Hi, we need a small master arm for our five-function subsea manipulator: a hand controller that the pilot moves at the desk while the manipulator copies it joint by joint. That means yaw, shoulder, elbow and wrist roll, in that order, with at least 300, 160, 140 and 300 degrees. The same hand also has to work the jaw, fast or slow, and give two commands, each with its own light. When the pilot lets go, the arm must stay where it is, even when the ship heels 22.5 degrees. Stretched out level, 6 N at the thumb should still be enough to lift it. We need each joint's angle within 1 degree, and right from power-on.

It lives in a dry control cabin, between screens, so nothing may swing further than 260 mm from the yaw axis, and there should be nothing along the arm for a sleeve to catch on. The console gives you four M4 screws from below, on a 45 mm circle. Two cables are already there, both with four-pole size 0B push-pull plugs: one brings 5 V, of which you can have 0.9 W, and the other is RS-485 to the computer. Pilots push with up to 20 N all day, and the arm must still work after a rough hand has put 50 N on it, in any direction and against any stop. Please aim for 530 g in all, because a heavy arm tires people.

We'll build about 150 a year. I'd like parts and assembly to stay under 1,500 euros each, and I don't want a big tooling bill up front. How you make it and who makes it is up to you.

# The design

**What a hand does to the arm**

The pilot's thumb sits 213 mm from the shoulder when the arm is straight: 89 mm of link, 37 mm to the grip's seam and 87 mm along the grip. The tip is 22 mm further out and a little off the forearm's axis, so the arm sweeps about 236 mm. A 50 N push at the thumb gives 50 × 0.213 = 10.6 N·m at the shoulder or yaw, and 50 × 0.124 = 6.2 N·m at the elbow. These moments size the bearings, stops and links. The weight of the arm sizes whatever holds it still.

**The link runs beside the forearm**

A link in the same plane as the forearm looks tidier. But with a 39 mm forearm and a 30 mm link, folded to 40 degrees, the two would overlap for nearly 50 mm from the elbow. I therefore set the link to one side, behind both hinges. Column and forearm stay in one plane, and the elbow closes to 35 degrees. The price is a link that stands 55 mm out from the column's axis.

**Staying put without power**

Stretched level, the weight asks about 0.34 N·m of the shoulder: 116 g at 45 mm, 123 g at 89 mm and 123 g at 147 mm. A counterweight 50 mm behind the shoulder would need 0.34 / (9.81 × 0.05) = 0.69 kg, more than the whole arm may weigh. Electric brakes typically take watts each, and there is 0.9 W in all. Constant friction needs neither.

In each joint, wave springs press a phenolic lining against the hard-anodised hub at a mean radius of 12.5 mm. The shoulder has three nested springs: 133 N × 0.4 × 12.5 mm = 0.67 N·m. The yaw has two (77 N, 0.38 N·m), and elbow and roll have one each (32 N, 0.16 N·m). At 22.5 degrees of heel the yaw needs 0.34 × sin 22.5° = 0.13 N·m, and the elbow never needs more than 0.07. The roll needs 0.03 at most, with the grip's 123 g centred less than 25 mm off its axis. The springs are soft, so 0.1 mm of wear costs 2 N of 32 at elbow and roll, and a smaller share at the other two, and I leave out an adjuster.

**One cartridge, four times**

Four different joints would mean four sets of drawings, fixtures and spares. One common cartridge is made 600 times a year, which serves the cost aim; only the number of springs differs.

It holds two 15 × 28 × 7 bearings, 8.2 mm between centres. The worst moment puts 10.6 / 0.0082 = 1.3 kN on each, against a static rating of 2.24 kN. The spindle is hollow 6061 aluminium, 15 mm outside and 11.2 mm inside, and sees 10.6 N·m / 228 mm³ = 46 MPa, against a yield strength of 276. All day at 20 N it sees 19 MPa, but the sharp corner under the flange and the anodising weaken it there: that fatigue must be worked out, and a radius isn't in the model yet. Its flange takes the hub on a dowel and four M2.5 screws.

A hardened 3 mm pin clocks the stack, and its end runs in an arc groove in the hub as the stop. At 16.7 mm radius it takes 10.6 / 0.0167 = 635 N, or 90 MPa in shear, and presses the groove's end with 635 / (3 × 1.4) = 151 MPa, where even 6061-T6 yields only at 276.

**Reading the angle round a wire**

The wires to the grip must pass through every joint, and an ordinary potentiometer would sit exactly where they go. An incremental encoder would need homing at power-on. So each spindle carries a 12 × 8 × 3 mm ring magnet, magnetised across, and a round board beside it carries four Hall sensors on a 9 mm square round a 6 mm hole. Their differences give sine and cosine, hence an absolute angle.

**Wires that turn with the joints**

No joint makes a full turn, so slip rings can go. One bus of four thin wires visits every board. In each spindle it is a coil of 4.5 turns, gripped at mid travel. At 170 degrees from there it opens to 6.4 × 4.5 / 4.03 + 1.5 = 8.7 mm, inside a 9 mm nylon liner; its flexing life is still to be tested. Between joints the wires run through the knuckles and a covered bay in the link.

The base board makes 3.3 V from the 5 V supply and talks RS-485. The power, signal and bus plugs in the base have six, five and four poles, so the 5 V plug enters only its own header.

**Metal cut, grip printed**

Knuckles and link are milled from 7075-T6, cover and base from 6061-T6; sleeves, housings and spindles are turned. The stronger alloy costs more and adds 4 g, but the knuckle and link roots need it. Anodising lowers the fatigue limit, and a hard coat can halve it. So the link is hard-anodised only in the two recesses where a lining rubs, and the knuckles not at all; both are painted on the outside, with seats and joint faces masked. Castings would still need their bearing seats and faces machined, and their dies paid for. Pockets and windows take out metal where little load runs.

The grip must fit a palm: 41 mm wide at the root, 29 at the waist and 43 at the head, with a thumb joystick for the jaw and two lit buttons behind it. Moulds for its two halves, at an assumed 20,000 euros, would put 133 euros on each arm in the first year. Nylon powder printing needs none and allows each curved half to be made in one piece with its bosses. Screws that hold it go into brass inserts. An aluminium spigot joins it to the forearm sleeve.

Bearings, springs, pins, magnets, joystick, buttons, sockets and connectors are bought.

**Building it and getting back in**

Each cartridge is begun on the bench, where its spindle nut is tightened before any board or lead is near. Angle boards are plugged in the hand and then screwed into the knuckles. Springs, shim and lining go in with the joint upright; the four hub screws draw the hub down against the springs, so no clamp is needed.

The arm then goes onto the base from above, with screws from below. The grip comes last, and its lead is plugged through the open belly. For service, the grip cover, link cover and bottom plate open the way to the plugs behind them; to reach an angle board, its joint must be taken apart. Controllers are programmed before assembly, because their pads are shut in afterwards.

**Against the brief**

- Joint ranges: met, with 340, 180, 160 and 340 degrees. In some poses the grip meets console or column before a stop, so the other joints must be set clear.
- Swing: met, 236 mm against 260.
- Staying put: to be tested. By calculation the drag is twice the torque needed at shoulder and elbow and three times at the yaw. With a friction below 0.2 the stretched arm sinks, so an oily or wet lining won't hold.
- Lifting force: (0.67 + 0.34) / 0.213 = 4.7 N against 6, to be tested with real linings. The elbow yields first, at about 1.9 N, so the hand must guide it. Folded tight, the shoulder's drag alone takes 9 N.
- Jaw and commands: met, with a joystick that tilts 25 degrees each way and two lit buttons.
- Angle at power-on: met. Within 1 degree: to be tested. Neighbouring magnets disturb each other by an estimated 0.4 degrees, which calibration must take off.
- Console screws and cable plugs: met, with four M4 threads on a 45 mm circle and two four-pole size 0B sockets. The order of the cables' contacts is still to be checked against the sockets.
- Nothing to catch on: not shown. All wiring along the arm is inside, but a sleeve can enter the 19 mm gap between link and forearm; a trial must show whether it needs a guard.
- Power: to be tested. With all sixteen Hall sensors on, the arm would take about 180 mA in normal use, which leaves no margin, and up to 272 mA, or 1.4 W. So each angle board powers its sensors only for a reading, one board at a time, and the base board sends only between readings. I allow 11 mA for the joystick, 10 for the lights, 30 for six controllers and their bus, and then either 40 for one board's sensors or 3.3 V / 54 Ω = 61 mA for RS-485. That makes 112 mA × 5 V = 0.56 W at most. A limiter on the base board, set to 145 mA within 20 %, holds the input under 174 mA, or 0.87 W at 5 V. Above 5.17 V that would pass 0.9 W, so the buyer must tell us the supply's tolerance. The current must still be measured from switch-on.
- 20 N all day: to be tested. The estimate is about 100 MPa at the knuckle and link roots. That is more than the fatigue limit of 6061-T6, 97 MPa in handbooks; 7075-T6, with 159 MPa and no anodising at the roots, has 159 / 100 = 1.6 times what is needed. The corner under the spindle's flange is still to be worked out.
- 50 N abuse: to be tested. In 6061-T6 the knuckle's nearest threads would yield locally and leave about 0.15 mm of set at the grip; 7075-T6, with nearly twice the yield strength, should leave less. Sideways on the joystick's cap, 50 N bends its 4 mm nylon stem with 50 × 14 / 6.3 = 111 MPa, about what moist glass-filled nylon bears, so a unit with a steel stem must be found.
- Mass: missed, about 610 g against 530. The metal cartridges are the price of the 50 N case. Would the buyer accept this, when 610 − 116 − 123 − 123 = 248 g stay on the console and are never lifted? That must be settled before release, since a no reopens the cartridges.
- Cost: not costed; quotes for parts and assembly must be set against the 1,500 euros before release. The common cartridge, two equal knuckles, the printed grip and the absence of motors and moulds serve it.

The joints have no lip seals: this arm is for a dry cabin and not for spray.

design.py (build123d, millimetres) builds the pieces and their assembly, and ends with product, the parts list, where each made piece names the folder of its shop programs. Its other words: bodies: what moves as one, the first standing still; joins: how the copies of a body hold; joints: a tree, each at 0 in the pose drawn; after: joints that move first; holds_by: the pair that keeps a setting, or hand, or load; stops: copies that meet at the end of a range; cables: drawn only; order: each copy with the way it comes from, and how far; show: about six seconds of the product at work; stands: false if it is held, hung or bolted down; mounted: what a wall, door or bench holds; bends: pressed aside as the other moves; carries: the load of its use; yearly: how many are made in a year; spec: the ratings, loads, sizes and flows of such a product; tools: tool points with their payload. Part 1 of 2:

FILE: design.py
"""Five-function the passive hand controller whose joints a subsea manipulator copies."""

import functools
import math
from bisect import bisect
from itertools import accumulate

from build123d import *


# Skeleton and pose
SHOULDER_HEIGHT = 38
LINK_LENGTH = 89
BASE_TURN = 23.5  # sockets' side, from the hinge axes
LINK_LEAN = 17.5  # forward of upright
ELBOW_ANGLE = 54  # between link and forearm
GRIP_ROLL = 21  # panel, up from sideways
SWIVEL_RANGE = 340  # yaw and roll
SHOULDER_RANGE = 180
ELBOW_LEAST, ELBOW_RANGE = 35, 160
SWIVEL_MIDDLE = 90  # at mid travel the arm reaches out over the sockets with its panel up

# Joint cartridge, the same at all four axes: z runs from the knuckle's face to the driven hub
BARREL = 39
RING = 3.5
HOUSING = 12.5
RUNNING_GAP = 0.3
SEAM = 0.2  # edge break at the seams
LEAD = 0.3  # lead-in of seats and pilots
HUB_FACE = 2 * RING + HOUSING + RUNNING_GAP
BEARING_BORE, BEARING_OD, BEARING_WIDTH = 15, 28, 7  # 6902 ZZ, static rating 2.24 kN; 50 N on the stretched arm put 1.3 kN on each
INNER_RING_OD, OUTER_RING_ID = 19.2, 19.7  # balls and shields are drawn as part of the outer ring
BEARING_SEAT = 28.02  # a slip fit for retaining compound
WEB, WEB_BORE = 1.2, 25.5  # between the outer rings
RING_BORE = 28.06  # the bearings stand out of the housing and centre both rings
SPIGOT_PLAY = 0.04  # of every turned pilot
SEAT_START = 1.8
SEAT_END = SEAT_START + 2 * BEARING_WIDTH + WEB
BOLT_RADIUS = 16.7  # housing screws and stop pin
BOLT_ANGLES = (45, 135, 225, 315)
BOLT_SEAT, BOLT_COUNTERBORE = 17.1, 4.1
WINDOW_RADIUS, WINDOW_WIDTH, WINDOW_SPAN, WINDOW_ANGLES = 16.75, 2.8, 62, (90, 180, 270)  # lightening
PIN, PIN_LENGTH, PIN_START, PIN_HOLE = 3, 24, -2.5, 3.1  # hardened stop pin, which also clocks the stack
PIN_SEAT, PIN_PROP = 2.98, 3.03  # reamed: tight in the housing, and close in the drag ring, which backs its end
GROOVE_WIDTH, GROOVE_DEPTH = 3.4, 2.1
INDEX_ANGLE, DRAG_INDEX_ANGLE, INDEX_WIDTH, INDEX_DEPTH = 67, 210, 1, 0.6  # notches in both rings, for the calibrating jig
SENSOR_PILOT, SENSOR_BORE, SENSOR_RELIEF = 0.6, 26.5, 0.05
COLLAR_OD = 19  # whatever bears on an inner ring
SPINDLE_START, JOURNAL, SPINDLE_BORE, SHOULDER_STEP = -0.4, 14.99, 11.2, 0.4
SPINDLE_THREAD, SPINDLE_PITCH, THREAD_END, THREAD_CHAMFER = 15, 0.5, 2.6, 0.3  # M15 x 0.5
NUT_OD, NUT_HEIGHT, NUT_SLOT = 18, 2, (2, 0.8)  # 2.5 N m clamp the inner rings with 0.8 kN; the arm's moment doesn't pass the nut
FLANGE, FLANGE_HEIGHT = 21.6, 6  # the spindle's head, which the hub is screwed to
SPINDLE_END = SEAT_END + FLANGE_HEIGHT
FLANGE_RADIUS, FLANGE_THREAD, FLANGE_DRILL_DEPTH = 8.3, 4.9, 5.6  # four M2.5 at 0.5 N m keep the hub shut to 14 N m
DOWEL, DOWEL_LENGTH, DOWEL_ANGLE, DOWEL_HOLE = 2.5, 6, 90, 2.6  # it enters the hub before the springs are touched
DOWEL_SEAT, DOWEL_DEPTH, DOWEL_DRILL, DOWEL_DRILL_DEPTH = 2.48, 3, 2.3, 3.6
LINER_OD, LINER_ID, LINER_LENGTH = 11, 9, 20  # it lines the whole bore, from the magnet to the hub
MAGNET_OD, MAGNET_ID, MAGNET_HEIGHT, MAGNET_SEAT = 12, 8, 3, 12.2  # the magnet is sold within 0.1 mm, and is bonded on a centring plug
# Four linear Hall sensors read the field along the axis: 50 to 54 mT beside the bearings' steel, in a range of 88.
# Opposite ones are subtracted, so that 0.1 mm of run-out costs 0.03 degrees and an even stray field nothing.
HALL_SQUARE = 9  # their spacing, which puts them on the field's crest
SPACER_BORE = 15.2
SHIM_OD, SHIM_ID, SHIM = 28, 22, 0.2  # a seat for the springs' crests; 0.1 mm more or less sets the drag by 5 %
WASHER_OD, WASHER_ID, WASHER = 27.8, 22.2, 1.5  # a plain ring, bonded to its carrier on a plug through both bores
CARRIER_OD, CARRIER = 27.9, 0.5  # it lies flush in the drag ring, and shuts the springs in
TAB_REACH, TAB_WIDTH, TAB_SLOT, TAB_ANGLES = 16.5, 2.5, 2.53, (60, 180, 300)
TAB_ROOT, TAB_CORNER, SLOT_MOUTH = 1.1, 0.3, 1.3  # radii
LUG_BORE, LUG = 30.4, 2.7  # the tabs reach down round shim and springs, and stand 1 mm in their slots or more while the springs are free
SPRING_OD, SPRING_ID, SPRING_STRIP = 27.6, 23, 0.3  # 3.42 high when free, 20 N a mm
CARRIER_SEAT = 2 * RING + HOUSING - CARRIER
SPRING_ROOM = CARRIER_SEAT - SHIM - SEAT_END
# 77, 133, 32 and 32 N give 0.38, 0.67, 0.16 and 0.16 N m; 0.1 mm of wear takes 6 % of that at most.
# The stretched arm's weight asks 0.34 N m of the shoulder, 0.07 of the elbow, and 0.13 of the yaw in a ship's dry control cabin that heels 22.5 degrees.
NESTED = {"Yaw": 2, "Shoulder": 3, "Elbow": 1, "Swivel": 1}

# Hubs, from the face that looks at the drag ring
RUB_BORE, RUB_DEPTH = 28.3, WASHER - RUNNING_GAP  # the washer rubs at the bottom of a recess, behind a narrow stepped gap that keeps dust out
FLANGE_BORE, FLANGE_SEAT = FLANGE + SPIGOT_PLAY, SPINDLE_END - HUB_FACE
SCREW_SEAT, SCREW_COUNTERBORE = 5, 4.8  # the screws have 2 mm of thread while the springs are free, and draw the hub down
GROMMET_WEB, GROMMET_ROOM = 0.8, 9

# Screws
M16, M16_CLEAR = 1.6, 1.8
M2, M2_CLEAR, M2_SINK = 2, 2.4, 4.5
M25, M25_DRILL, M25_CLEAR = 2.5, 2.05, 2.9
M4 = 4
INSERT, INSERT_LENGTH, INSERT_HOLE, INSERT_BOSS = 3, 4, 5, 6  # M2 heat-set inserts

# Knuckle: the swivel's axis is z, the hinge's is y
CAP = 5.5
SWIVEL_FACE = 10
HINGE_BACK = 21
CAP_ROUND = 1.5
COVE, BRIDGE = 2.5, 35.8
BRIDGE_ROOT = 1.5  # radius under the bridge, in the gap behind the swivel's barrel
CAP_POCKET, CAP_POCKET_DEPTH = 29, 4.7
BOARD_SEAT, BOARD_BOSS, BOARD_BOSS_BLEND, BOARD_THREAD = 1.65, 4.4, 2.1, 3.3  # two bosses in each pocket carry its angle board
CAP_THREAD, CAP_PIN_DEPTH = 4.2, 3
PASSAGE_WIDTH, PASSAGE_HEIGHT, PASSAGE_LEVEL, PASSAGE_END = 7.6, 3.4, 12.5, 13  # a plug passes with 0.24 mm at its corners

# Base: the sockets look along -y
BASE_OD, BASE_HEIGHT, BASE_CHAMFER, BASE_FOOT = 55.5, 15.5, 1.3, 0.5
BOSS_FACE, SOCKET_SPACING, BOSS_ROUND, BOSS_BLEND = 33, 27, 1, 2.1
SOCKET_HOLE, SOCKET_FLATS = 9.1, 8.3  # panel cut-out of a size 0B push-pull socket
SOCKET_RECESS, SOCKET_RECESS_DEPTH, SOCKET_WALL = 13, 2.4, 5.4  # the socket's nut fills the recess to 0.4 under the face
DIVIDER = (7.5, 1, 0.2)  # length, width and depth of the groove between the sockets
FLANGE_CHAMBER, FLANGE_CHAMBER_END = 11.3, 16.5
CAVITY, CAVITY_CORNER, ROOF = 38.4, 2.2, 13.5
POST_SPACING, POST, POST_END, POST_THREAD = 31, 5.2, 9.6, 4.2
MOUNT_CIRCLE, MOUNT_DEPTH, MOUNT_CLEAR = 45, 11, 4.5  # four M4 up from the console
PLATE_OD, PLATE, PLATE_PLAY, PLATE_THREAD = 53, 2, 0.2, 6
PLATE_SCREWS = [(x, y) for x in (-22, 22) for y in (-7, 7)]
PILOT, PILOT_FLAT, SLEEVE_FLAT, PILOT_LENGTH, PILOT_BORE = 26, 12.3, 12.25, 4.3, 23
YAW_BOLT_RADIUS, YAW_THREAD = 15.8, 6.8
COLLAR_DIAMETER, COLLAR_TOP, COLLAR_RIM, COLLAR_ROUND = 52.5, 18, 16.8, 1
DIMPLES, DIMPLE_RADIUS, DIMPLE_BALL, DIMPLE_FLOOR, DIMPLE_START = 20, 23, 5, 16.7, 5
YAW_SLEEVE = SHOULDER_HEIGHT + SWIVEL_FACE - HUB_FACE - COLLAR_TOP
YAW_POCKET_RADIUS, YAW_POCKET_WIDTH, YAW_POCKET_SPAN, YAW_POCKET_FLOOR, YAW_POCKET_ANGLES = 16.2, 3.8, 54, 4.4, (0, 90, 180, 270)  # lightening

# Upper link: x runs from shoulder to elbow, z = 0 is the hubs' face
BEAM_WIDTH, BEAM_FRONT, BEAM_ROUND, BEAM_BLEND, BARREL_CLEAR = 30, 8, 3, 3.2, 0.6
BEAM_ROOT = 1  # radius at the beam's foot, in the gap round each barrel
LINK_BACK, COVER, COVER_ROUND = 6.8, 1.8, 1.5
CHANNEL = 3.4
END_POCKET_RADIUS, END_POCKET_WIDTH, END_POCKET_SPAN, END_POCKET_FLOOR = 15, 5, 180, 3.6  # lightening
BAY_LENGTH, BAY_WIDTH, BAY_FLOOR, BAY_CORNER = 44, 26, -6.2, 3.2
COVER_SCREWS = [(x, y) for x in (19, LINK_LENGTH - 19) for y in (-10.5, 10.5)]
COVER_THREAD, COVER_PAD, PAD_PLAY = 6, 0.8, 0.1
COVER_POCKET, COVER_POCKET_DEPTH = 34, 1  # room over each hub's screws and lead
RELIEF_PANEL = (42, 16, 4.5, 1)  # length, width, corner, depth

# Forearm sleeve
FOREARM_SLEEVE = 27.3
SLEEVE_BORE = 34.8
SLEEVE_POCKET_OD, SLEEVE_POCKET_ID, SLEEVE_POCKET_FLOOR = 34, 25, 3.6  # lightening, round the hub's screws
KEY_WIDTH, KEY_DEPTH = 6, 2.5
GRIP_SCREW_ANGLES, GRIP_SCREW_BACK, GRIP_SCREW_SINK = (140, 220), 7.5, 0.15

# Grip spigot: a cup that is screwed to the grip's root all round and fits the sleeve closely; z = 0 is the seam
SPIGOT_LENGTH, SPIGOT_BORE, SPIGOT_PLATE = 15, 32.4, 2
SPIGOT_BOSS, SPIGOT_BOSS_RADIUS, SPIGOT_BLEND = 6, 16.9, 2.1  # round the two threads
SPIGOT_PILOT, SPIGOT_PILOT_HEIGHT, SPIGOT_RECESS = 14, 1, 10
ROOT_SCREW_RADIUS, ROOT_SCREW_ANGLES = 13, (0, 90, 180, 270)  # 50 N at the joystick pull one insert with 85 N at most

# Grip: x runs from the seam to the tip, z stands on the panel
# x, half width, belly, crown, fullness above and below, widest line
GRIP_ROWS = [
    (0, 20, -20, 20, 2, 2, 0),
    (4, 20.5, -21, 20.5, 2, 2, 0),
    (15, 20.5, -21.5, 21, 2, 2, 0),
    (21, 20.5, -20.5, 22, 2.1, 2.1, 0),
    (26, 20, -16, 23, 2.3, 2.4, 0.5),
    (31, 18.5, -9.5, 23.5, 2.6, 2.7, 3),
    (37, 16.5, -4, 24, 2.8, 2.8, 7),
    (44, 15.5, 0.5, 24, 3.1, 2.5, 12),
    (52, 14.5, 4, 24, 4, 2.3, 15),
    (60, 15, 4.5, 24, 5, 2.2, 16),
    (67, 16, 4.5, 24, 5, 2.4, 16),
    (73, 18, 4, 24.5, 5, 3, 15),
    (80, 20.5, 2.5, 25, 4.6, 3.8, 14),
    (87, 21.5, 0.5, 25, 4.2, 4.6, 13),
]
GRIP_TIP = (109, -2, 6)  # where the head ends, and its belly and fullness there
GRIP_SEAM = [(18, -25), (24, -11), (34, 0.5), (44, 8), (54, 11), (68, 10.5), (87, 7)]
GRIP_WALL = 2
PANEL_TOP, PANEL_NOSE, PANEL_END, PANEL_WIDE, PANEL_ROUND = 25, 11.3, 80, 15.3, 1
HEAD, HEAD_TOP, HEAD_NOTCH, HEAD_CORNER, HEAD_ROUND = 40.4, 27, 28, 4, 1.1
STEP_BLEND = 0.8  # at the foot of the panel and of the head
BUTTONS = (38.5, 58.5)
BUTTON_RECESS, BUTTON_SEAT = 16.2, 23.8
BUTTON_HOLE, BUTTON_NUT_SEAT, BUTTON_NUT_ROOM = 12.3, 21.5, 19.6
STICK, STICK_HOLE = 87, 23.4
STICK_SEAT, STICK_PLAY, STICK_COLLAR = 24.5, 0.2, 33.5
CUSHION_BORE, CUSHION_CORD, CUSHION_ROOM = 25, 2, 1.6  # an O-ring, through which the cover presses the joystick to its seat
ROOT_WALL, ROOT_PLAY = 2.5, 0.3
PILLARS = [(25.3, 0, 10), (70.5, -9, 12), (70.5, 9, 12), (104.6, 0, 7)]  # x, y and where the cover meets them
BOARD_POST_SPACING, COVER_BOSS, COVER_BOSS_REACH = 19, 6.8, 30  # the board's posts stand beside the rear pillar
PILLAR_SEAT, PILLAR_COUNTERBORE, LEAD_WINDOW = 2.4, 4.3, 8

# Thumb joystick, from the top of its flange
STICK_BODY, STICK_DEPTH, STICK_FLANGE, STICK_FLANGE_HEIGHT = 25.4, 14.1, 29.7, 3.8
STICK_PIN, STICK_PIVOT, STICK_STEM, STICK_BALL, STICK_GIMBAL, STICK_TILT = 1.5, -3, 4, 8, 12, 25
STICK_CAP, STICK_SKIRT, STICK_TOP, STICK_CROWN, STICK_LOBE, LOBE_ROUND = 17.3, 10.8, 19.2, 17, 7, 0.4
CAP_DIMPLE_BALL, CAP_DIMPLE = 3, 0.2
BOOT_RIBS, BOOT_RIB, BOOT_NECK = [(21.8, 1.3), (22.6, 4.4), (21.2, 7.6)], 2.6, 15  # diameter and height of each rib

# Lit buttons, from their seat
BEZEL, BEZEL_HEIGHT, DOME, DOME_TOP, LENS = 15.6, 2.2, 13, 6, 3.4
BUTTON_THREAD, BUTTON_DEPTH, BUTTON_TRAVEL, BUTTON_NUT = 12, 10, 1.2, 14  # M12 x 0.75

# Push-pull sockets for rear mounting, from the seat of their nut
SOCKET_MOUTH, SOCKET_KEYWAY = 7.2, (1.2, 0.5)
SOCKET_NUT, SOCKET_NUT_HEIGHT, SOCKET_NUT_SLOT = 12, 2, (1.5, 0.8)  # a peg spanner tightens it from the front
SOCKET_THREAD, SOCKET_FLANGE, SOCKET_FLANGE_HEIGHT = 9, 11, 1.2  # M9 x 0.6
SOCKET_TAIL, SOCKET_LENGTH, SOCKET_CUPS, CUP_RADIUS = 8, 10.4, 2.5, 1.3

# Boards and harness
BOARD_HOLE, BOARD_SCREW_HOLE = 6, 2.2  # a plug passes the hole before its grommet goes in
ANGLE_BOARD, ANGLE_THICK, ANGLE_SCREW_RADIUS = 28.7, 0.8, 11.3
WELL, WELL_ANGLE = (0.85, -7.6), -54  # corner of the notch over the knuckle's passage, through which the lead's slack is tucked in
BOARD_THICK = 1
BASE_BOARD, BASE_TONGUE = (36, -9, 18), (18, -14.5)  # width, front, back; width and front of the tongue between the sockets' wires
GRIP_BOARD, GRIP_BOARD_HOLE = (10, 43.2, 24.6), 7.4  # back, front, width; the cover's boss passes the hole
LINK_BOARD = (18, 11)  # it joins the shoulder's lead to the elbow's
HEADER = (6, 4.25, 2.9, 2.6)  # JST SH, four poles: width, depth, height, mouth
PLUG_NOSE, PLUG_GRIP, PLUG_OUT, PLUG_TIGHT = (4.2, 2), (5, 2.8), 2, 0.04  # JST SHR-04V-S: widths and heights, and how far it stands out
POLES, POLE_PITCH = 4, 1  # each further pole widens header and plug by one pitch
POWER_POLES, SIGNAL_POLES = 6, 5  # the sockets' leads: neither plug enters the bus's header, and the 5 V plug only its own
ANGLE_HEADERS = [(-2.5, -10.3, 90), (0, 10.2, 0)]  # x, y, turn: to the knuckle, to the spindle
BASE_HEADERS = [(0, -10.2, 180), (-9.1, 6, 0), (8.6, 6, 0)]  # bus, power, signal
GRIP_HEADERS = [(39.8, -7.9, 90), (39.8, 7.9, 90), (39.8, 0, 90), (32.5, 7.5, 0)]  # rear button, front button, joystick, bus
LINK_HEADERS = [(-5.4, 0, 270), (5.4, 0, 90)]  # to the shoulder, to the elbow
WIRE, WIRE_COLOURS, LEAD_HEIGHT, LEAD_BEND = 0.6, ("red", "black", "yellow", "white"), 1.5, 2.5  # a lead is four high-flex PTFE wires of 32 AWG, each 19 strands of 0.05
# Each joint's lead is heat-set to a coil that hangs free in the spindle's liner, between one grommet in the angle board and one in the hub.
# Nothing else of it moves. It is gripped at mid travel: 90 degrees from there bend its strands by 0.05 %, and 170 degrees open the coil to 8.7 mm.
COIL_RADIUS, COIL_PITCH, COIL_TURNS, COIL_END_TURNS = 3.2, 1.7, 4.5, 0.5  # it passes the magnet's bore
GROMMET_FLANGE, GROMMET_LIP, GROMMET_BORE, GROMMET_FLARE = 7.2, 0.5, 1.5, 3.2  # its bore of 1.2 is drawn stretched on the lead
GROMMET_TAIL, GROMMET_NECK, GROMMET_TIP = 3.5, 4.5, 2.8
BUSH_OD, BUSH_ID, BUSH_LENGTH = 3.2, 1.6, 7
BUSH_START = 14.3  # from the swivel's axis

UP = (Align.CENTER, Align.CENTER, Align.MIN)


def polar(radius, angle):
    return radius * math.cos(math.radians(angle)), radius * math.sin(math.radians(angle))


def ring_of(radius, angles):
    return [polar(radius, a) for a in angles]


def half_section(points):
    """The half section of a turned piece, from (radius, z, edge break) corners."""
    with BuildSketch(Plane.XZ) as sketch:
        with BuildLine():
            Polyline(*broken(points), close=True)
        make_face()
    return sketch.sketch


def turned(points):
    with BuildPart() as piece:
        revolve(half_section(points), Axis.Z)
    return piece.part


def broken(points):
    """Corners that carry a third number are chamfered by it."""
    out = []
    for before, corner, after in zip([points[-1], *points], points, [*points[1:], points[0]]):
        for other in (before, after) if len(corner) > 2 else ():
            share = corner[2] / math.dist(corner[:2], other[:2])
            out.append((corner[0] + (other[0] - corner[0]) * share, corner[1] + (other[1] - corner[1]) * share))
        if len(corner) == 2:
            out.append(corner)
    return out


def arc_slot(radius, width, middle, span):
    with BuildSketch() as sketch:
        with BuildLine(mode=Mode.PRIVATE):
            path = CenterArc((0, 0), radius, middle - span / 2, span)
        SlotArc(path, width)
    return sketch.sketch


def stop_groove(middle, travel):
    """The pin meets the groove's ends after exactly this travel."""
    return arc_slot(BOLT_RADIUS, GROOVE_WIDTH, middle, travel - math.degrees((GROOVE_WIDTH - PIN) / BOLT_RADIUS))


def flatted(diameter, *flats):
    """A circle with flats square to x, at these distances from its centre."""
    with BuildSketch() as sketch:
        Circle(diameter / 2)
        for x in flats:
            with Locations((x + math.copysign(diameter / 2, x), 0)):
                Rectangle(diameter, diameter, mode=Mode.SUBTRACT)
    return sketch.sketch


def cut(sketch, start, end, plane=Plane.XY):
    """The prism of a sketch between two heights."""
    with BuildPart() as prism:
        with BuildSketch(plane.offset(start)):
            add(sketch)
        extrude(amount=end - start)
    return prism.part


def drilled(diameter, depth):
    """A blind hole from z = 0 upward, with the drill's point."""
    with BuildPart() as hole:
        revolve(half_section([(0, 0), (diameter / 2, 0), (diameter / 2, depth), (0, depth + 0.18 * diameter)]), Axis.Z)
    return hole.part


def windows():
    with BuildSketch() as sketch:
        for angle in WINDOW_ANGLES:
            add(arc_slot(WINDOW_RADIUS, WINDOW_WIDTH, angle, WINDOW_SPAN))
    return sketch.sketch


def index_notch(angle):
    with BuildSketch() as sketch:
        with PolarLocations(BARREL / 2, 1, angle):
            SlotOverall(2 * INDEX_DEPTH, INDEX_WIDTH)
    return sketch.sketch


def tabbed(diameter, tab, blend):
    """A circle with a tab at each of the carrier's angles, blended in at its root."""
    with BuildSketch() as outline:
        Circle(diameter / 2)
        with Locations(*[Rot(0, 0, angle) for angle in TAB_ANGLES]):
            add(tab)
        fillet([v for v in outline.vertices() if abs(math.hypot(v.X, v.Y) - diameter / 2) < 0.01 and abs(v.Y) > 0.01], blend)
    return outline.sketch


# Joint cartridge

HOUSING_SECTION = [
    (BEARING_SEAT / 2, RING, LEAD), (BARREL / 2, RING, SEAM), (BARREL / 2, RING + HOUSING, SEAM), (BEARING_SEAT / 2, RING + HOUSING, LEAD),
    (BEARING_SEAT / 2, SEAT_END - BEARING_WIDTH), (WEB_BORE / 2, SEAT_END - BEARING_WIDTH), (WEB_BORE / 2, SEAT_START + BEARING_WIDTH), (BEARING_SEAT / 2, SEAT_START + BEARING_WIDTH),
]
SENSOR_RING_SECTION = [
    (SENSOR_BORE / 2, -SENSOR_PILOT, SEAM), ((CAP_POCKET - SPIGOT_PLAY) / 2, -SENSOR_PILOT, SEAM), ((CAP_POCKET - SPIGOT_PLAY) / 2, 0), (BARREL / 2, 0, SEAM),
    (BARREL / 2, RING, SEAM), (RING_BORE / 2, RING, LEAD), (RING_BORE / 2, SEAT_START - SENSOR_RELIEF), (SENSOR_BORE / 2, SEAT_START - SENSOR_RELIEF, SEAM),
]
DRAG_RING_SECTION = [
    (RING_BORE / 2, RING + HOUSING, SEAM), (BARREL / 2, RING + HOUSING, SEAM), (BARREL / 2, 2 * RING + HOUSING, SEAM), (RING_BORE / 2, 2 * RING + HOUSING),
]
MAGNET_END = SPINDLE_START + MAGNET_HEIGHT
SPINDLE_SECTION = [
    (MAGNET_SEAT / 2, SPINDLE_START, SEAM), (JOURNAL / 2, SPINDLE_START, THREAD_CHAMFER), (JOURNAL / 2, SEAT_END), (COLLAR_OD / 2, SEAT_END), (COLLAR_OD / 2 + SHOULDER_STEP, SEAT_END + SHOULDER_STEP),
    (FLANGE / 2, SEAT_END + SHOULDER_STEP, SEAM), (FLANGE / 2, SPINDLE_END, LEAD), (SPINDLE_BORE / 2, SPINDLE_END, LEAD), (SPINDLE_BORE / 2, MAGNET_END), (MAGNET_SEAT / 2, MAGNET_END),
]
FLANGE_SCREWS, DOWEL_PLACE = ring_of(FLANGE_RADIUS, BOLT_ANGLES), polar(FLANGE_RADIUS, DOWEL_ANGLE)
SPACER_SECTION = [(SPACER_BORE / 2, 0, SEAM), (COLLAR_OD / 2, 0), (COLLAR_OD / 2, WEB), (SPACER_BORE / 2, WEB, SEAM)]


def make_bearing_housing():
    with BuildPart() as housing:
        revolve(half_section(HOUSING_SECTION), Axis.Z)
        with Locations(*ring_of(BOLT_RADIUS, BOLT_ANGLES)):
            Hole(M2_CLEAR / 2)
        with Locations((BOLT_RADIUS, 0)):
            Hole(PIN_SEAT / 2)
        extrude(windows(), amount=RING + HOUSING, mode=Mode.SUBTRACT)
    return housing.part


def make_sensor_ring():
    with BuildPart() as ring:
        revolve(half_section(SENSOR_RING_SECTION), Axis.Z)
        with Locations(*ring_of(BOLT_RADIUS, BOLT_ANGLES)):
            Hole(M2_CLEAR / 2)
        with Locations((BOLT_RADIUS, 0)):
            Hole(PIN_HOLE / 2)
        extrude(windows(), amount=RING, mode=Mode.SUBTRACT)
        extrude(index_notch(INDEX_ANGLE), amount=RING, mode=Mode.SUBTRACT)
    return ring.part


def slotted_bore():
    with BuildSketch() as slot:
        with Locations((0.75 * TAB_REACH, 0)):
            SlotCenterToCenter(TAB_REACH / 2, TAB_SLOT)
    return tabbed(RING_BORE, slot.sketch, SLOT_MOUTH)


def make_drag_ring():
    with BuildPart() as ring:
        revolve(half_section(DRAG_RING_SECTION), Axis.Z)
        with Locations(*[(x, y, HUB_FACE) for x, y in ring_of(BOLT_RADIUS, BOLT_ANGLES)]):
            CounterBoreHole(M2_CLEAR / 2, BOLT_COUNTERBORE / 2, HUB_FACE - BOLT_SEAT, HUB_FACE)
        with Locations((BOLT_RADIUS, 0)):
            Hole(PIN_PROP / 2, HUB_FACE)
        extrude(slotted_bore(), amount=HUB_FACE, mode=Mode.SUBTRACT)
        with BuildSketch(Plane.XY.offset(2 * RING + HOUSING - LEAD)):
            add(slotted_bore())
        extrude(amount=LEAD, taper=-45, mode=Mode.SUBTRACT)
        extrude(index_notch(DRAG_INDEX_ANGLE), amount=HUB_FACE, mode=Mode.SUBTRACT)
    return ring.part


def make_spindle():
    with BuildPart() as spindle:
        revolve(half_section(SPINDLE_SECTION), Axis.Z)
        with Locations(*[(x, y, SPINDLE_END) for x, y in FLANGE_SCREWS]):
            CounterBoreHole(M25_DRILL / 2, M25 / 2, FLANGE_THREAD, FLANGE_DRILL_DEPTH)
        with Locations((*DOWEL_PLACE, SPINDLE_END)):
            add(drilled(DOWEL_DRILL, DOWEL_DRILL_DEPTH), rotation=(180, 0, 0), mode=Mode.SUBTRACT)
            Hole(DOWEL_SEAT / 2, DOWEL_DEPTH)
    return spindle.part


def make_bearing_spacer():
    with BuildPart() as spacer:
        revolve(half_section(SPACER_SECTION), Axis.Z)
    return spacer.part


def carrier_outline():
    with BuildSketch() as tab:
        RectangleRounded(TAB_REACH, TAB_WIDTH, TAB_CORNER, align=(Align.MIN, Align.CENTER))
    return tabbed(CARRIER_OD, tab.sketch, TAB_ROOT)


def make_drag_carrier():
    """Its tabs take the drag, 14 N each at the shoulder, so that the washer is only pressed."""
    with BuildPart() as carrier:
        add(cut(carrier_outline(), -LUG, CARRIER))
        Cylinder(LUG_BORE / 2, LUG, align=(Align.CENTER, Align.CENTER, Align.MAX), mode=Mode.SUBTRACT)
        Hole(WASHER_ID / 2)
    return carrier.part


def make_drag_washer():
    with BuildPart() as washer:
        Cylinder(WASHER_OD / 2, WASHER, align=UP)
        Hole(WASHER_ID / 2)
    return washer.part


# Knuckle: it carries a swivel cartridge below and a hinge cartridge behind

CAP_TOP = SWIVEL_FACE + CAP
HINGE_FACE = HINGE_BACK + CAP
SWIVEL = Location(Plane((0, 0, SWIVEL_FACE), (0, -1, 0), (0, 0, -1)))
HINGE = Location(Plane((0, HINGE_FACE, 0), (0, 0, -1), (0, 1, 0)))
ANGLE_BOARD_PLACE = Pos(0, 0, ANGLE_THICK - BOARD_SEAT) * Rot(180, 0, 0) * Rot(0, 0, 180 - WELL_ANGLE)  # its parts face the pocket's floor
ANGLE_SCREWS = ring_of(ANGLE_SCREW_RADIUS, (0, 180))


@functools.cache
def knuckle_skin():
    with BuildPart() as cap:
        with Locations((0, 0, -CAP)):
            Cylinder(BARREL / 2, CAP, align=UP)
        fillet(cap.edges().sort_by(Axis.Z)[0], CAP_ROUND)
    with BuildPart() as bridge:
        with BuildSketch(Plane.YZ):
            with BuildLine():
                cove = RadiusArc((HINGE_BACK - COVE, CAP_TOP), (HINGE_BACK, CAP_TOP + COVE), -COVE)
                root = RadiusArc((HINGE_BACK, SWIVEL_FACE - BRIDGE_ROOT), (HINGE_BACK - BRIDGE_ROOT, SWIVEL_FACE), -BRIDGE_ROOT)
                Line(cove @ 1, root @ 0)
                Polyline(root @ 1, (0, SWIVEL_FACE), (0, CAP_TOP), cove @ 0)
            make_face()
        extrude(amount=BARREL / 2, both=True)
        Cylinder(BRIDGE / 2, 2 * HINGE_FACE, rotation=(90, 0, 0), mode=Mode.INTERSECT)
    with BuildPart() as skin:
        with Locations(SWIVEL, HINGE):
            add(cap.part)
        add(bridge.part)
    return skin.part


def under_board_outline():
    """The pocket round the two bosses, as the angle board lies."""
    with BuildSketch() as outline:
        Circle(CAP_POCKET / 2)
        with Locations(*[(x + math.copysign(BOARD_BOSS, x), y) for x, y in ANGLE_SCREWS]):
            SlotCenterToCenter(2 * BOARD_BOSS, BOARD_BOSS, mode=Mode.SUBTRACT)
        fillet([v for v in outline.vertices() if abs(v.X) > ANGLE_SCREW_RADIUS + 1], BOARD_BOSS_BLEND)
    return outline.sketch


def make_knuckle():
    with BuildPart() as room:
        Cylinder(CAP_POCKET / 2, BOARD_SEAT, align=(Align.CENTER, Align.CENTER, Align.MAX))
        with Locations(ANGLE_BOARD_PLACE * Pos(0, 0, ANGLE_THICK)):
            add(cut(under_board_outline(), 0, CAP_POCKET_DEPTH - BOARD_SEAT))
            with Locations(*ANGLE_SCREWS):
                Cylinder(M16 / 2, BOARD_THREAD, align=UP)
        with Locations((0, 0, -SEAM)):
            Cone(CAP_POCKET / 2, CAP_POCKET / 2 + SEAM, SEAM, align=UP)
    with BuildPart() as knuckle:
        add(knuckle_skin())
        with Locations(SWIVEL, HINGE):
            add(room.part, mode=Mode.SUBTRACT)
            with Locations(*ring_of(BOLT_RADIUS, BOLT_ANGLES)):
                add(drilled(M2, CAP_THREAD), rotation=(180, 0, 0), mode=Mode.SUBTRACT)
            with Locations((BOLT_RADIUS, 0)):
                add(drilled(PIN_HOLE, CAP_PIN_DEPTH), rotation=(180, 0, 0), mode=Mode.SUBTRACT)
        with BuildSketch(Plane.XZ.offset(-PASSAGE_END)):
            with Locations((0, PASSAGE_LEVEL)):
                SlotOverall(PASSAGE_WIDTH, PASSAGE_HEIGHT)
        extrude(amount=PASSAGE_END - HINGE_FACE, mode=Mode.SUBTRACT)
    return knuckle.part


# Base

SOCKET_LEVEL = BASE_HEIGHT / 2
SOCKET_SEAT = BOSS_FACE - SOCKET_RECESS_DEPTH
SOCKET_PLACES = [(x * SOCKET_SPACING / 2, SOCKET_LEVEL) for x in (-1, 1)]
MOUNT_HOLES = ring_of(MOUNT_CIRCLE / 2, (0, 90, 180, 270))
POSTS = [(x * POST_SPACING / 2, 0) for x in (-1, 1)]
YAW_BOLTS = ring_of(YAW_BOLT_RADIUS, BOLT_ANGLES)


@functools.cache
def base_skin():
    with BuildPart() as boss:
        with BuildSketch(Plane.XZ):
            with Locations((0, SOCKET_LEVEL)):
                SlotCenterToCenter(SOCKET_SPACING, BASE_HEIGHT)
        extrude(amount=BOSS_FACE)
        fillet(boss.faces().sort_by(Axis.Y)[0].edges(), BOSS_ROUND)
    with BuildPart() as ring:
        with Locations((0, 0, SOCKET_LEVEL)):
            Cylinder(BASE_OD / 2, 2 * BASE_HEIGHT, rotation=(0, 0, 90))
        add(boss.part)
        fillet([e for e in ring.edges() if abs(math.hypot((e @ 0.3).X, (e @ 0.3).Y) - BASE_OD / 2) < 0.01 and abs((e @ 0.3).Z - SOCKET_LEVEL) < SOCKET_LEVEL + 0.01 and (e @ 0.3).Y < 0], BOSS_BLEND)
        reach = BASE_OD / 2 + BOSS_BLEND * 2
        revolve(half_section([(0, 0), (BASE_OD / 2 - BASE_FOOT, 0), (reach, BASE_FOOT + BOSS_BLEND * 2), (reach, BASE_HEIGHT - BASE_CHAMFER - BOSS_BLEND * 2),
                              (BASE_OD / 2 - BASE_CHAMFER, BASE_HEIGHT), (0, BASE_HEIGHT)]), Axis.Z, mode=Mode.INTERSECT)
        add(boss.part)
    return ring.part


def plate_outline(play=0):
    return flatted(PLATE_OD - 2 * play, CAVITY / 2 - play).rotate(Axis.Z, -90)


def cavity_outline(posts):
    with BuildSketch() as outline:
        RectangleRounded(CAVITY, CAVITY, CAVITY_CORNER)
        if posts:
            with Locations(*[(x + math.copysign(POST, x), y) for x, y in POSTS]):
                SlotCenterToCenter(2 * POST, POST, mode=Mode.SUBTRACT)
            fillet([v for v in outline.vertices() if abs(abs(v.X) - CAVITY / 2) < 0.01 and abs(v.Y) < POST], CAVITY_CORNER)
    return outline.sketch


def make_base():
    with BuildPart() as base:
        add(base_skin())
        extrude(plate_outline(), amount=PLATE, mode=Mode.SUBTRACT)
        extrude(cavity_outline(False), amount=POST_END, mode=Mode.SUBTRACT)
        extrude(cavity_outline(True), amount=ROOF, mode=Mode.SUBTRACT)
        extrude(flatted(PILOT, PILOT_FLAT).rotate(Axis.Z, -90), amount=BASE_HEIGHT, mode=Mode.SUBTRACT)
        with Locations(*YAW_BOLTS):
            Hole(M25_CLEAR / 2)
        with Locations(*MOUNT_HOLES):
            add(drilled(M4, MOUNT_DEPTH), mode=Mode.SUBTRACT)
        with Locations(*[(x, y, PLATE) for x, y in PLATE_SCREWS]):
            add(drilled(M2, PLATE_THREAD), mode=Mode.SUBTRACT)
        with Locations(*[(x, y, POST_END) for x, y in POSTS]):
            add(drilled(M2, POST_THREAD), mode=Mode.SUBTRACT)
        for shape, start, end in ((flatted(SOCKET_RECESS), SOCKET_SEAT, BOSS_FACE),
                                  (flatted(SOCKET_HOLE, -SOCKET_FLATS / 2, SOCKET_FLATS / 2), SOCKET_SEAT - SOCKET_WALL, SOCKET_SEAT),
                                  (flatted(FLANGE_CHAMBER), FLANGE_CHAMBER_END, SOCKET_SEAT - SOCKET_WALL)):
            with Locations(*[(x, 0, z) for x, z in SOCKET_PLACES]):
                add(cut(shape, start, end, Plane.XZ), mode=Mode.SUBTRACT)
        with BuildSketch(Plane.XZ.offset(BOSS_FACE)):
            with Locations((0, SOCKET_LEVEL)):
                SlotOverall(*DIVIDER[:2], rotation=90)
        extrude(amount=-DIVIDER[2], mode=Mode.SUBTRACT)
    return base.part


def make_bottom_plate():
    with BuildPart() as plate:
        extrude(plate_outline(PLATE_PLAY), amount=PLATE)
        with Locations(*MOUNT_HOLES[:3]):
            Hole(MOUNT_CLEAR / 2)
        with Locations(*[Location((x, y, 0), (180, 0, 0)) for x, y in PLATE_SCREWS]):
            CounterSinkHole(M2_CLEAR / 2, M2_SINK / 2, counter_sink_angle=90)
    return plate.part


DIMPLE_PLACES = ring_of(DIMPLE_RADIUS, [DIMPLE_START - 90 + k * 360 / DIMPLES for k in range(DIMPLES)])


def collar_section():
    with BuildSketch(Plane.XZ) as section:
        with BuildLine():
            Polyline(*broken([(PILOT / 2, BASE_HEIGHT), (COLLAR_DIAMETER / 2, BASE_HEIGHT, SEAM), (COLLAR_DIAMETER / 2, COLLAR_RIM),
                              (BARREL / 2 + 0.5, COLLAR_TOP), (PILOT / 2, COLLAR_TOP, LEAD)]), close=True)
        make_face()
        fillet([v for v in section.vertices() if abs(v.Y - COLLAR_RIM) < 0.01], COLLAR_ROUND)
    return section.sketch


def make_base_collar():
    with BuildPart() as collar:
        revolve(collar_section(), Axis.Z)
        with Locations(*[(x, y, DIMPLE_FLOOR + DIMPLE_BALL / 2) for x, y in DIMPLE_PLACES]):
            Sphere(DIMPLE_BALL / 2, rotation=(90, 0, 0), mode=Mode.SUBTRACT)
        with Locations(*YAW_BOLTS):
            Hole(M25_CLEAR / 2, 2 * COLLAR_TOP)
    return collar.part


# Hubs: z = 0 is the face that looks at the drag ring

WEB_TOP = FLANGE_SEAT + GROMMET_WEB
HUB_SEAT = [(BOARD_HOLE / 2, FLANGE_SEAT), (FLANGE_BORE / 2, FLANGE_SEAT), (FLANGE_BORE / 2, RUB_DEPTH, LEAD), (RUB_BORE / 2, RUB_DEPTH), (RUB_BORE / 2, 0, LEAD)]
HUB_WEB = [(GROMMET_ROOM / 2, WEB_TOP), (BOARD_HOLE / 2, WEB_TOP)]
YAW_SLEEVE_SECTION = [
    *HUB_SEAT, (BARREL / 2, 0, SEAM), (BARREL / 2, YAW_SLEEVE, LEAD), ((PILOT - SPIGOT_PLAY) / 2, YAW_SLEEVE), ((PILOT - SPIGOT_PLAY) / 2, YAW_SLEEVE + PILOT_LENGTH, LEAD),
    (PILOT_BORE / 2, YAW_SLEEVE + PILOT_LENGTH, SEAM), (PILOT_BORE / 2, SCREW_SEAT), (GROMMET_ROOM / 2, SCREW_SEAT), *HUB_WEB,
]
FOREARM_SLEEVE_SECTION = [
    *HUB_SEAT, (BARREL / 2, 0, SEAM), (BARREL / 2, FOREARM_SLEEVE, LEAD), (SLEEVE_BORE / 2, FOREARM_SLEEVE, 0.5), (SLEEVE_BORE / 2, SCREW_SEAT), (GROMMET_ROOM / 2, SCREW_SEAT), *HUB_WEB,
]
GRIP_SCREWS = [Location(Plane((*polar(BARREL / 2, a), FOREARM_SLEEVE - GRIP_SCREW_BACK), (0, 0, 1), (*polar(1, a), 0))) for a in GRIP_SCREW_ANGLES]


def hub_holes():
    """What every hub has for the screws and the dowel of its spindle."""
    with BuildPart() as holes:
        with Locations(*FLANGE_SCREWS):
            Cylinder(M25_CLEAR / 2, LINK_BACK, align=UP)
        with Locations(DOWEL_PLACE):
            Cylinder(DOWEL_HOLE / 2, LINK_BACK, align=UP)
        with Locations((*DOWEL_PLACE, FLANGE_SEAT)):
            Cone(DOWEL_HOLE / 2 + LEAD, DOWEL_HOLE / 2, LEAD, align=UP)
    return holes.part


def make_yaw_sleeve():
    with BuildPart() as sleeve:
        revolve(half_section(YAW_SLEEVE_SECTION), Axis.Z)
        add(hub_holes(), mode=Mode.SUBTRACT)
        extrude(stop_groove(-SWIVEL_MIDDLE, SWIVEL_RANGE), amount=GROOVE_DEPTH, mode=Mode.SUBTRACT)
        with Locations((SLEEVE_FLAT, 0, YAW_SLEEVE + COLLAR_TOP - BASE_HEIGHT - LEAD)):
            Box(PILOT, PILOT, PILOT_LENGTH, align=(Align.MIN, Align.CENTER, Align.MIN), mode=Mode.SUBTRACT)
        with Locations(*[(x, y, YAW_SLEEVE) for x, y in YAW_BOLTS]):
            add(drilled(M25, YAW_THREAD), rotation=(180, 0, 0), mode=Mode.SUBTRACT)
        for angle in YAW_POCKET_ANGLES:
            add(cut(arc_slot(YAW_POCKET_RADIUS, YAW_POCKET_WIDTH, angle, YAW_POCKET_SPAN), YAW_POCKET_FLOOR, YAW_SLEEVE), mode=Mode.SUBTRACT)
    return sleeve.part


def make_forearm_sleeve():
    with BuildPart() as sleeve:
        revolve(half_section(FOREARM_SLEEVE_SECTION), Axis.Z)
        add(hub_holes(), mode=Mode.SUBTRACT)
        extrude(stop_groove(-SWIVEL_MIDDLE, SWIVEL_RANGE), amount=GROOVE_DEPTH, mode=Mode.SUBTRACT)
        with BuildSketch(Plane.XY.offset(SLEEVE_POCKET_FLOOR)):
            Circle(SLEEVE_POCKET_OD / 2)
            Circle(SLEEVE_POCKET_ID / 2, mode=Mode.SUBTRACT)
        extrude(amount=SCREW_SEAT, mode=Mode.SUBTRACT)
        with Locations((-BARREL / 2, 0, FOREARM_SLEEVE - KEY_DEPTH)):
            Box(2 * KEY_WIDTH, KEY_WIDTH, KEY_DEPTH, align=UP, mode=Mode.SUBTRACT)
        with Locations(*GRIP_SCREWS):
            CounterSinkHole(M2_CLEAR / 2, M2_SINK / 2 + GRIP_SCREW_SINK, 4, 90)
    return sleeve.part


# Grip spigot

SPIGOT = SLEEVE_BORE - SPIGOT_PLAY
SPIGOT_SECTION = [
    (BOARD_HOLE / 2, -SPIGOT_LENGTH), (SPIGOT / 2, -SPIGOT_LENGTH, 0.5), (SPIGOT / 2, 0, SEAM), (SPIGOT_PILOT / 2, 0),
    (SPIGOT_PILOT / 2, SPIGOT_PILOT_HEIGHT, LEAD), (BOARD_HOLE / 2, SPIGOT_PILOT_HEIGHT),
]
SPIGOT_WEB = SPIGOT_PILOT_HEIGHT - ANGLE_THICK
ROOT_SCREWS = ring_of(ROOT_SCREW_RADIUS, ROOT_SCREW_ANGLES)
SPIGOT_THREADS = [Pos(0, 0, -FOREARM_SLEEVE) * screw * Pos(0, 0, (SPIGOT - BARREL) / 2) for screw in GRIP_SCREWS]


def spigot_pocket_outline():
    with BuildSketch() as outline:
        Circle(SPIGOT_BORE / 2)
        with Locations(*ring_of(SPIGOT_BOSS_RADIUS, GRIP_SCREW_ANGLES)):
            Circle(SPIGOT_BOSS / 2, mode=Mode.SUBTRACT)
        fillet([v for v in outline.vertices() if v.X < 0 and abs(math.hypot(v.X, v.Y) - SPIGOT_BORE / 2) < 0.01], SPIGOT_BLEND)
    return outline.sketch


def make_grip_spigot():
    with BuildPart() as spigot:
        revolve(half_section(SPIGOT_SECTION), Axis.Z)
        add(cut(spigot_pocket_outline(), -SPIGOT_LENGTH, -SPIGOT_PLATE), mode=Mode.SUBTRACT)
        with Locations((0, 0, SPIGOT_WEB)):
            Cylinder(SPIGOT_RECESS / 2, SPIGOT_LENGTH, align=(Align.CENTER, Align.CENTER, Align.MAX), mode=Mode.SUBTRACT)
        with Locations(*ROOT_SCREWS):
            Hole(M2_CLEAR / 2)
        with Locations(*SPIGOT_THREADS):
            Hole(M2 / 2, SPIGOT_BOSS)
    return spigot.part


# Upper link

LINK_ENDS, LINK_TIPS = [(0, 0), (LINK_LENGTH, 0)], (180, 0)
LINK_GROOVES = [(180, SHOULDER_RANGE), (180 + ELBOW_LEAST + ELBOW_RANGE / 2, ELBOW_RANGE)]


def link_outline():
    with BuildSketch() as outline:
        with Locations(*LINK_ENDS):
            Circle(BARREL / 2)
        Rectangle(LINK_LENGTH, BEAM_WIDTH, align=(Align.MIN, Align.CENTER))
        fillet([v for v in outline.vertices() if abs(abs(v.Y) - BEAM_WIDTH / 2) < 0.01], BEAM_BLEND)
    return outline.sketch


def bay_outline(play=0):
    with BuildSketch() as outline:
        with Locations((LINK_LENGTH / 2, 0)):
            RectangleRounded(BAY_LENGTH - 2 * play, BAY_WIDTH - 2 * play, BAY_CORNER - play)
    return outline.sketch


def end_pocket(outward):
    return arc_slot(END_POCKET_RADIUS, END_POCKET_WIDTH, outward, END_POCKET_SPAN)

def make_upper_link():
    with BuildPart() as room:
        Cylinder(BARREL / 2 + BARREL_CLEAR, BEAM_FRONT, rotation=(0, 0, 90), align=(Align.CENTER, Align.CENTER, Align.MAX))
        fillet(room.edges().sort_by(Axis.Z)[-1], BEAM_ROOT)
    with BuildPart() as link:
        Box(LINK_LENGTH, BEAM_WIDTH, BEAM_FRONT, align=(Align.MIN, Align.CENTER, Align.MAX))
        fillet(link.edges().filter_by(Axis.X).group_by(Axis.Z)[0], BEAM_ROUND)
        with Locations(*LINK_ENDS):
            add(room.part, mode=Mode.SUBTRACT)
        extrude(link_outline(), amount=LINK_BACK)
        for end, groove, outward in zip(LINK_ENDS, LINK_GROOVES, LINK_TIPS):
            with Locations(end):
                add(turned([(0, 0), (0, LINK_BACK), (GROMMET_ROOM / 2, LINK_BACK), *HUB_WEB, *HUB_SEAT[:-1], (RUB_BORE / 2, LEAD), (RUB_BORE / 2 + LEAD, 0)]), mode=Mode.SUBTRACT)
                add(hub_holes(), mode=Mode.SUBTRACT)
                with Locations(*[(x, y, SCREW_SEAT) for x, y in FLANGE_SCREWS]):
                    Cylinder(SCREW_COUNTERBORE / 2, LINK_BACK, align=UP, mode=Mode.SUBTRACT)
                add(cut(stop_groove(*groove), 0, GROOVE_DEPTH), mode=Mode.SUBTRACT)
                add(cut(end_pocket(outward), END_POCKET_FLOOR, LINK_BACK), mode=Mode.SUBTRACT)
        with Locations((0, 0, WEB_TOP)):
            Box(LINK_LENGTH, CHANNEL, LINK_BACK, align=(Align.MIN, Align.CENTER, Align.MIN), mode=Mode.SUBTRACT)
        add(cut(bay_outline(), BAY_FLOOR, LINK_BACK), mode=Mode.SUBTRACT)
        with Locations(*[(x, y, LINK_BACK) for x, y in COVER_SCREWS]):
            add(drilled(M2, COVER_THREAD), rotation=(180, 0, 0), mode=Mode.SUBTRACT)
    return link.part


def relief_outline():
    with BuildSketch() as outline:
        with Locations((LINK_LENGTH / 2, 0)):
            RectangleRounded(*RELIEF_PANEL[:3])
    return outline.sketch


def make_link_cover():
    with BuildPart() as relief:
        add(cut(relief_outline(), COVER - RELIEF_PANEL[3], 2 * COVER))
        fillet(relief.faces().sort_by(Axis.Z)[0].edges(), RELIEF_PANEL[3])
    with BuildPart() as cover:
        extrude(link_outline(), amount=COVER)
        fillet(cover.faces().sort_by(Axis.Z)[-1].edges(), COVER_ROUND)
        extrude(bay_outline(PAD_PLAY), amount=-COVER_PAD)
        add(relief.part, mode=Mode.SUBTRACT)
        with Locations(*LINK_ENDS):
            Cylinder(COVER_POCKET / 2, COVER_POCKET_DEPTH, align=UP, mode=Mode.SUBTRACT)
        with Locations(*[(x, y, COVER) for x, y in COVER_SCREWS]):
            CounterSinkHole(M2_CLEAR / 2, M2_SINK / 2, counter_sink_angle=90)
    return cover.part


# Grip


def section(x, half, low, high, above, below, mid):
    """The outline across x: two superellipse halves that meet at the widest line."""
    edges = []
    for rise, power in ((high - mid, above), (low - mid, below)):
        turns = [k * math.pi / 400 for k in range(401)]
        fine = [Vector(x, half * math.copysign(abs(math.cos(t)) ** (2 / power), math.cos(t)), mid + rise * (abs(math.sin(t)) ** (2 / power) if 0 < k < 400 else 0)) for k, t in enumerate(turns)]
        run = [0, *accumulate((b - a).length for a, b in zip(fine, fine[1:]))]
        spots = [(bisect(run, s := run[-1] * k / 12) - 1, s) for k in range(1, 12)]
        points = [fine[0], *(fine[i] + (fine[i + 1] - fine[i]) * ((s - run[i]) / (run[i + 1] - run[i])) for i, s in spots), fine[-1]]
        ways = [Vector(0, 0, math.copysign(run[-1] / 12, way * rise)) for way in (1, -1)]
        edges.append(Edge.make_spline(points, ways, parameters=list(range(13)), scale=False))
    return Wire(edges)


def even(rows, count=34):
    """Rows at even steps, on curves that pass through the given ones and never overshoot them."""
    steps = [math.hypot(b[0] - a[0], max(abs(v - u) for u, v in zip(a[1:4], b[1:4]))) for a, b in zip(rows, rows[1:])]
    rates = [[(v - u) / h for u, v in zip(a, b)] for a, b, h in zip(rows, rows[1:], steps)]
    slopes = [rates[0], *([2 * p * q / (p + q) if p * q > 0 else 0 for p, q in zip(a, b)] for a, b in zip(rates, rates[1:])), rates[-1]]
    out = []
    for i in range(count):
        s, k = i * sum(steps) / (count - 1), 0
        while k < len(steps) - 1 and s > steps[k]:
            s, k = s - steps[k], k + 1
        t, h = s / steps[k], steps[k]
        out.append([(1 + 2 * t) * (1 - t) ** 2 * a + t * (1 - t) ** 2 * h * p + t * t * (3 - 2 * t) * b + t * t * (t - 1) * h * q for a, b, p, q in zip(rows[k], rows[k + 1], slopes[k], slopes[k + 1])])
    return out


@functools.cache
def grip_body(wall=0):
    """The grip's outer body or, with a wall, the room inside it. The head closes as a barrel about the joystick."""
    rows = []
    for k, (x, half, low, high, *rest) in enumerate(GRIP_ROWS):
        a, b = GRIP_ROWS[max(k - 1, 0)], GRIP_ROWS[min(k + 1, len(GRIP_ROWS) - 1)]
        thick = [wall * math.hypot(1, (b[i] - a[i]) / (b[0] - a[0])) for i in (1, 2, 3)]
        rows.append((x if k or not wall else ROOT_WALL, half - thick[0], low + thick[1], high - thick[2], *rest))
    _, half, low, high, above, below, mid = GRIP_ROWS[-1]
    tip, chin, full = GRIP_TIP
    for f in (0.97, 0.9, 0.8, 0.7, 0.6, 0.5, 0.4, 0.3, 0.2, 0.12):
        run, tall = math.sqrt(1 - f * f), 1 - 0.7 * (1 - f) ** 4
        belly = low + (chin - low) * run + wall
        rows.append((STICK + (tip - wall - STICK) * run, (half - wall) * f, mid + (belly - mid) * tall, mid + (high - wall - mid) * tall, above, below + (full - below) * run, mid))
    return Solid.make_loft([section(*row) for row in even(rows)])


@functools.cache
def below_seam():
    with BuildPart() as block:
        with BuildSketch(Plane.XZ):
            with BuildLine():
                seam = Spline(*GRIP_SEAM, tangents=[(1, 3), (1, 0)])
                Polyline(seam @ 1, (GRIP_TIP[0] + 5, GRIP_SEAM[-1][1]), (GRIP_TIP[0] + 5, GRIP_SEAM[0][1]), seam @ 0)
            make_face()
        extrude(amount=BARREL, both=True)
    return block.part


GRIP_ON_SLEEVE = Location(Plane((0, 0, FOREARM_SLEEVE), (0, 0, 1), (1, 0, 0)))
GRIP_BOARD_PLACE = Pos(0, 0, PILLARS[0][2]) * Rot(180, 0, 0)  # its parts face the cover
GRIP_BOARD_SCREWS = [(PILLARS[0][0], side * BOARD_POST_SPACING / 2) for side in (-1, 1)]
GRIP_POSTS = [*PILLARS, *[(x, -y, PILLARS[0][2]) for x, y in GRIP_BOARD_SCREWS]]
ROOT = GRIP_ON_SLEEVE.inverse() * Pos(0, 0, FOREARM_SLEEVE)
GRIP_INSERTS = [*[Location(post, (180, 0, 0)) for post in GRIP_POSTS], *[ROOT * Location((x, y, 0), (180, 0, 0)) for x, y in ROOT_SCREWS]]


def grip_skin():
    """The body with its raised panel and head, blended into each other."""
    with BuildPart() as panel:
        with BuildSketch(Plane.XY.offset(PANEL_TOP)):
            with BuildLine():
                lean = math.degrees(math.asin((PANEL_WIDE - PANEL_NOSE) / (PANEL_END - BUTTONS[0])))
                nose = CenterArc((BUTTONS[0], 0), PANEL_NOSE, 90 + lean, 180 - 2 * lean)
                Polyline(nose @ 1, (PANEL_END, -PANEL_WIDE), (PANEL_END, PANEL_WIDE), nose @ 0)
            make_face()
        extrude(amount=-6)
        fillet(panel.faces().sort_by(Axis.Z)[-1].edges(), PANEL_ROUND)
    with BuildPart() as head:
        with BuildSketch(Plane.XY.offset(HEAD_TOP)) as plan:
            with Locations(Location((STICK, 0), 180)):
                Circle(HEAD / 2)
            with Locations(Location((BUTTONS[1], 0), 180)):
                Circle(HEAD_NOTCH / 2, mode=Mode.SUBTRACT)
            fillet([v for v in plan.vertices() if abs(v.Y) > 1], HEAD_CORNER)
        extrude(amount=-9)
        fillet(head.faces().sort_by(Axis.Z)[-1].edges(), HEAD_ROUND)
    with BuildPart() as steps:
        add(panel.part)
        add(head.part)
        fillet([e for e in steps.edges(Select.NEW) if e.center().Z > PANEL_TOP - 5], STEP_BLEND)
    with BuildPart() as skin:
        add(grip_body())
        add(steps.part)
        back_face = skin.faces().sort_by(SortBy.AREA)[-2:].sort_by(Axis.Z)[-1]
        fillet(back_face.inner_wires().edges(), STEP_BLEND)
    return skin.part


def make_grip():
    with BuildPart() as fittings:
        for x, y, z in GRIP_POSTS:
            with Locations((x, y, z)):
                Cylinder(INSERT_BOSS / 2, HEAD_TOP - z, align=UP)
        with BuildSketch(Plane(ROOT)):
            with PolarLocations(ROOT_SCREW_RADIUS + INSERT_BOSS, len(ROOT_SCREW_ANGLES)):
                SlotCenterToCenter(2 * INSERT_BOSS, INSERT_BOSS)
        extrude(amount=INSERT_HOLE + 1.5)
        with Locations((STICK, 0, STICK_SEAT - STICK_FLANGE_HEIGHT)):
            Cylinder(STICK_COLLAR / 2, STICK_FLANGE_HEIGHT, align=UP)
        with Locations(*[(x, 0, BUTTON_NUT_SEAT) for x in BUTTONS]):
            Cylinder(BUTTON_NUT_ROOM / 2 - 0.5, 3, align=UP)
    with BuildPart() as room:
        add(grip_body(GRIP_WALL))
        add(fittings.part, mode=Mode.SUBTRACT)
    with BuildPart() as grip:
        add(grip_skin())
        add(room.part, mode=Mode.SUBTRACT)
        add(below_seam(), mode=Mode.SUBTRACT)
        with Locations(ROOT):
            Cylinder((SPIGOT_PILOT + ROOT_PLAY) / 2, 2 * ROOT_WALL + 1, mode=Mode.SUBTRACT)
        with BuildSketch(Plane(ROOT)):
            with Locations((-(BARREL + SLEEVE_BORE) / 4, 0)):
                Rectangle((BARREL - SLEEVE_BORE) / 2 - 2 * ROOT_PLAY, KEY_WIDTH - ROOT_PLAY)
        extrude(amount=ROOT_PLAY - KEY_DEPTH)
        with Locations(*[place * Pos(0, 0, -INSERT_HOLE) for place in GRIP_INSERTS]):
            Cylinder(INSERT / 2, INSERT_HOLE + 0.2, align=UP, mode=Mode.SUBTRACT)
        with Locations(*[(x, 0, HEAD_TOP) for x in BUTTONS]):
            CounterBoreHole(BUTTON_HOLE / 2, BUTTON_RECESS / 2, HEAD_TOP - BUTTON_SEAT, 8)
        with Locations(*[(x, 0, BUTTON_NUT_SEAT - 5) for x in BUTTONS]):
            Cylinder(BUTTON_NUT_ROOM / 2, 5, align=UP, mode=Mode.SUBTRACT)
        with Locations(Location((STICK, 0, 0), (180, 0, 0))):
            CounterBoreHole(STICK_HOLE / 2, STICK_FLANGE / 2 + STICK_PLAY, STICK_SEAT, 2 * HEAD_TOP)
        with Locations((STICK - STICK_FLANGE / 2, 0, STICK_SEAT - 1)):
            Box(2 * STICK_PIN + 1.5, STICK_PIN + 2 * STICK_PLAY, STICK_FLANGE_HEIGHT, align=(Align.CENTER, Align.CENTER, Align.MAX), mode=Mode.SUBTRACT)
    return grip.part


def make_grip_cover():
    with BuildPart() as fittings:
        with Locations((STICK, 0, STICK_SEAT - STICK_FLANGE_HEIGHT - CUSHION_ROOM)):
            Cylinder(STICK_FLANGE / 2 - 0.1, STICK_SEAT, align=(Align.CENTER, Align.CENTER, Align.MAX))
            Cylinder(STICK_BODY / 2 + STICK_PLAY, STICK_SEAT, align=(Align.CENTER, Align.CENTER, Align.MAX), mode=Mode.SUBTRACT)
        with Locations((STICK - STICK_BODY / 2, 0, STICK_SEAT - STICK_DEPTH - 1)):
            Box(LEAD_WINDOW, LEAD_WINDOW, STICK_DEPTH, align=UP, mode=Mode.SUBTRACT)
        with Locations(*PILLARS):
            Cylinder(COVER_BOSS / 2, COVER_BOSS_REACH, align=(Align.CENTER, Align.CENTER, Align.MAX))
    with BuildPart() as room:
        add(grip_body(GRIP_WALL))
        add(fittings.part, mode=Mode.SUBTRACT)
    with BuildPart() as cover:
        add(below_seam())
        add(fittings.part)
        add(grip_body(), mode=Mode.INTERSECT)
        add(room.part, mode=Mode.SUBTRACT)
        with Locations(*[Location((x, y, z - PILLAR_SEAT - COVER_BOSS_REACH), (180, 0, 0)) for x, y, z in PILLARS]):
            CounterBoreHole(M2_CLEAR / 2, PILLAR_COUNTERBORE / 2, COVER_BOSS_REACH, COVER_BOSS_REACH + PILLAR_SEAT)
    return cover.part


# Boards


def angle_board_outline():
    with BuildSketch() as outline:
        Circle(ANGLE_BOARD / 2)
        with Locations(WELL):
            RectangleRounded(ANGLE_BOARD, ANGLE_BOARD, 1, align=(Align.MIN, Align.MAX), mode=Mode.SUBTRACT)
        Circle(BOARD_HOLE / 2, mode=Mode.SUBTRACT)
    return outline.sketch


def base_board_outline():
    (width, front, back), (tongue, tip) = BASE_BOARD, BASE_TONGUE
    with BuildSketch() as outline:
        with Locations((0, back)):
            Rectangle(width, back - front, align=(Align.CENTER, Align.MAX))
            Rectangle(tongue, back - tip, align=(Align.CENTER, Align.MAX))
        fillet(outline.vertices(), 2)
        Circle(BOARD_HOLE / 2, mode=Mode.SUBTRACT)
    return outline.sketch


def grip_board_outline():
    back, front, width = GRIP_BOARD
    with BuildSketch() as outline:
        with Locations(((back + front) / 2, 0)):
            RectangleRounded(front - back, width, 1)
        with Locations(PILLARS[0][:2]):
            Circle(GRIP_BOARD_HOLE / 2, mode=Mode.SUBTRACT)
    return outline.sketch


def link_board_outline():
    with BuildSketch() as outline:
        RectangleRounded(*LINK_BOARD, 1)
    return outline.sketch


def bare_board(outline, thickness, screws, hole=BOARD_SCREW_HOLE):
    with BuildPart() as board:
        extrude(outline, amount=thickness)
        with Locations(*screws):
            Hole(hole / 2)
    return board.part


def make_angle_board():
    return bare_board(angle_board_outline(), ANGLE_THICK, ANGLE_SCREWS, M16_CLEAR)
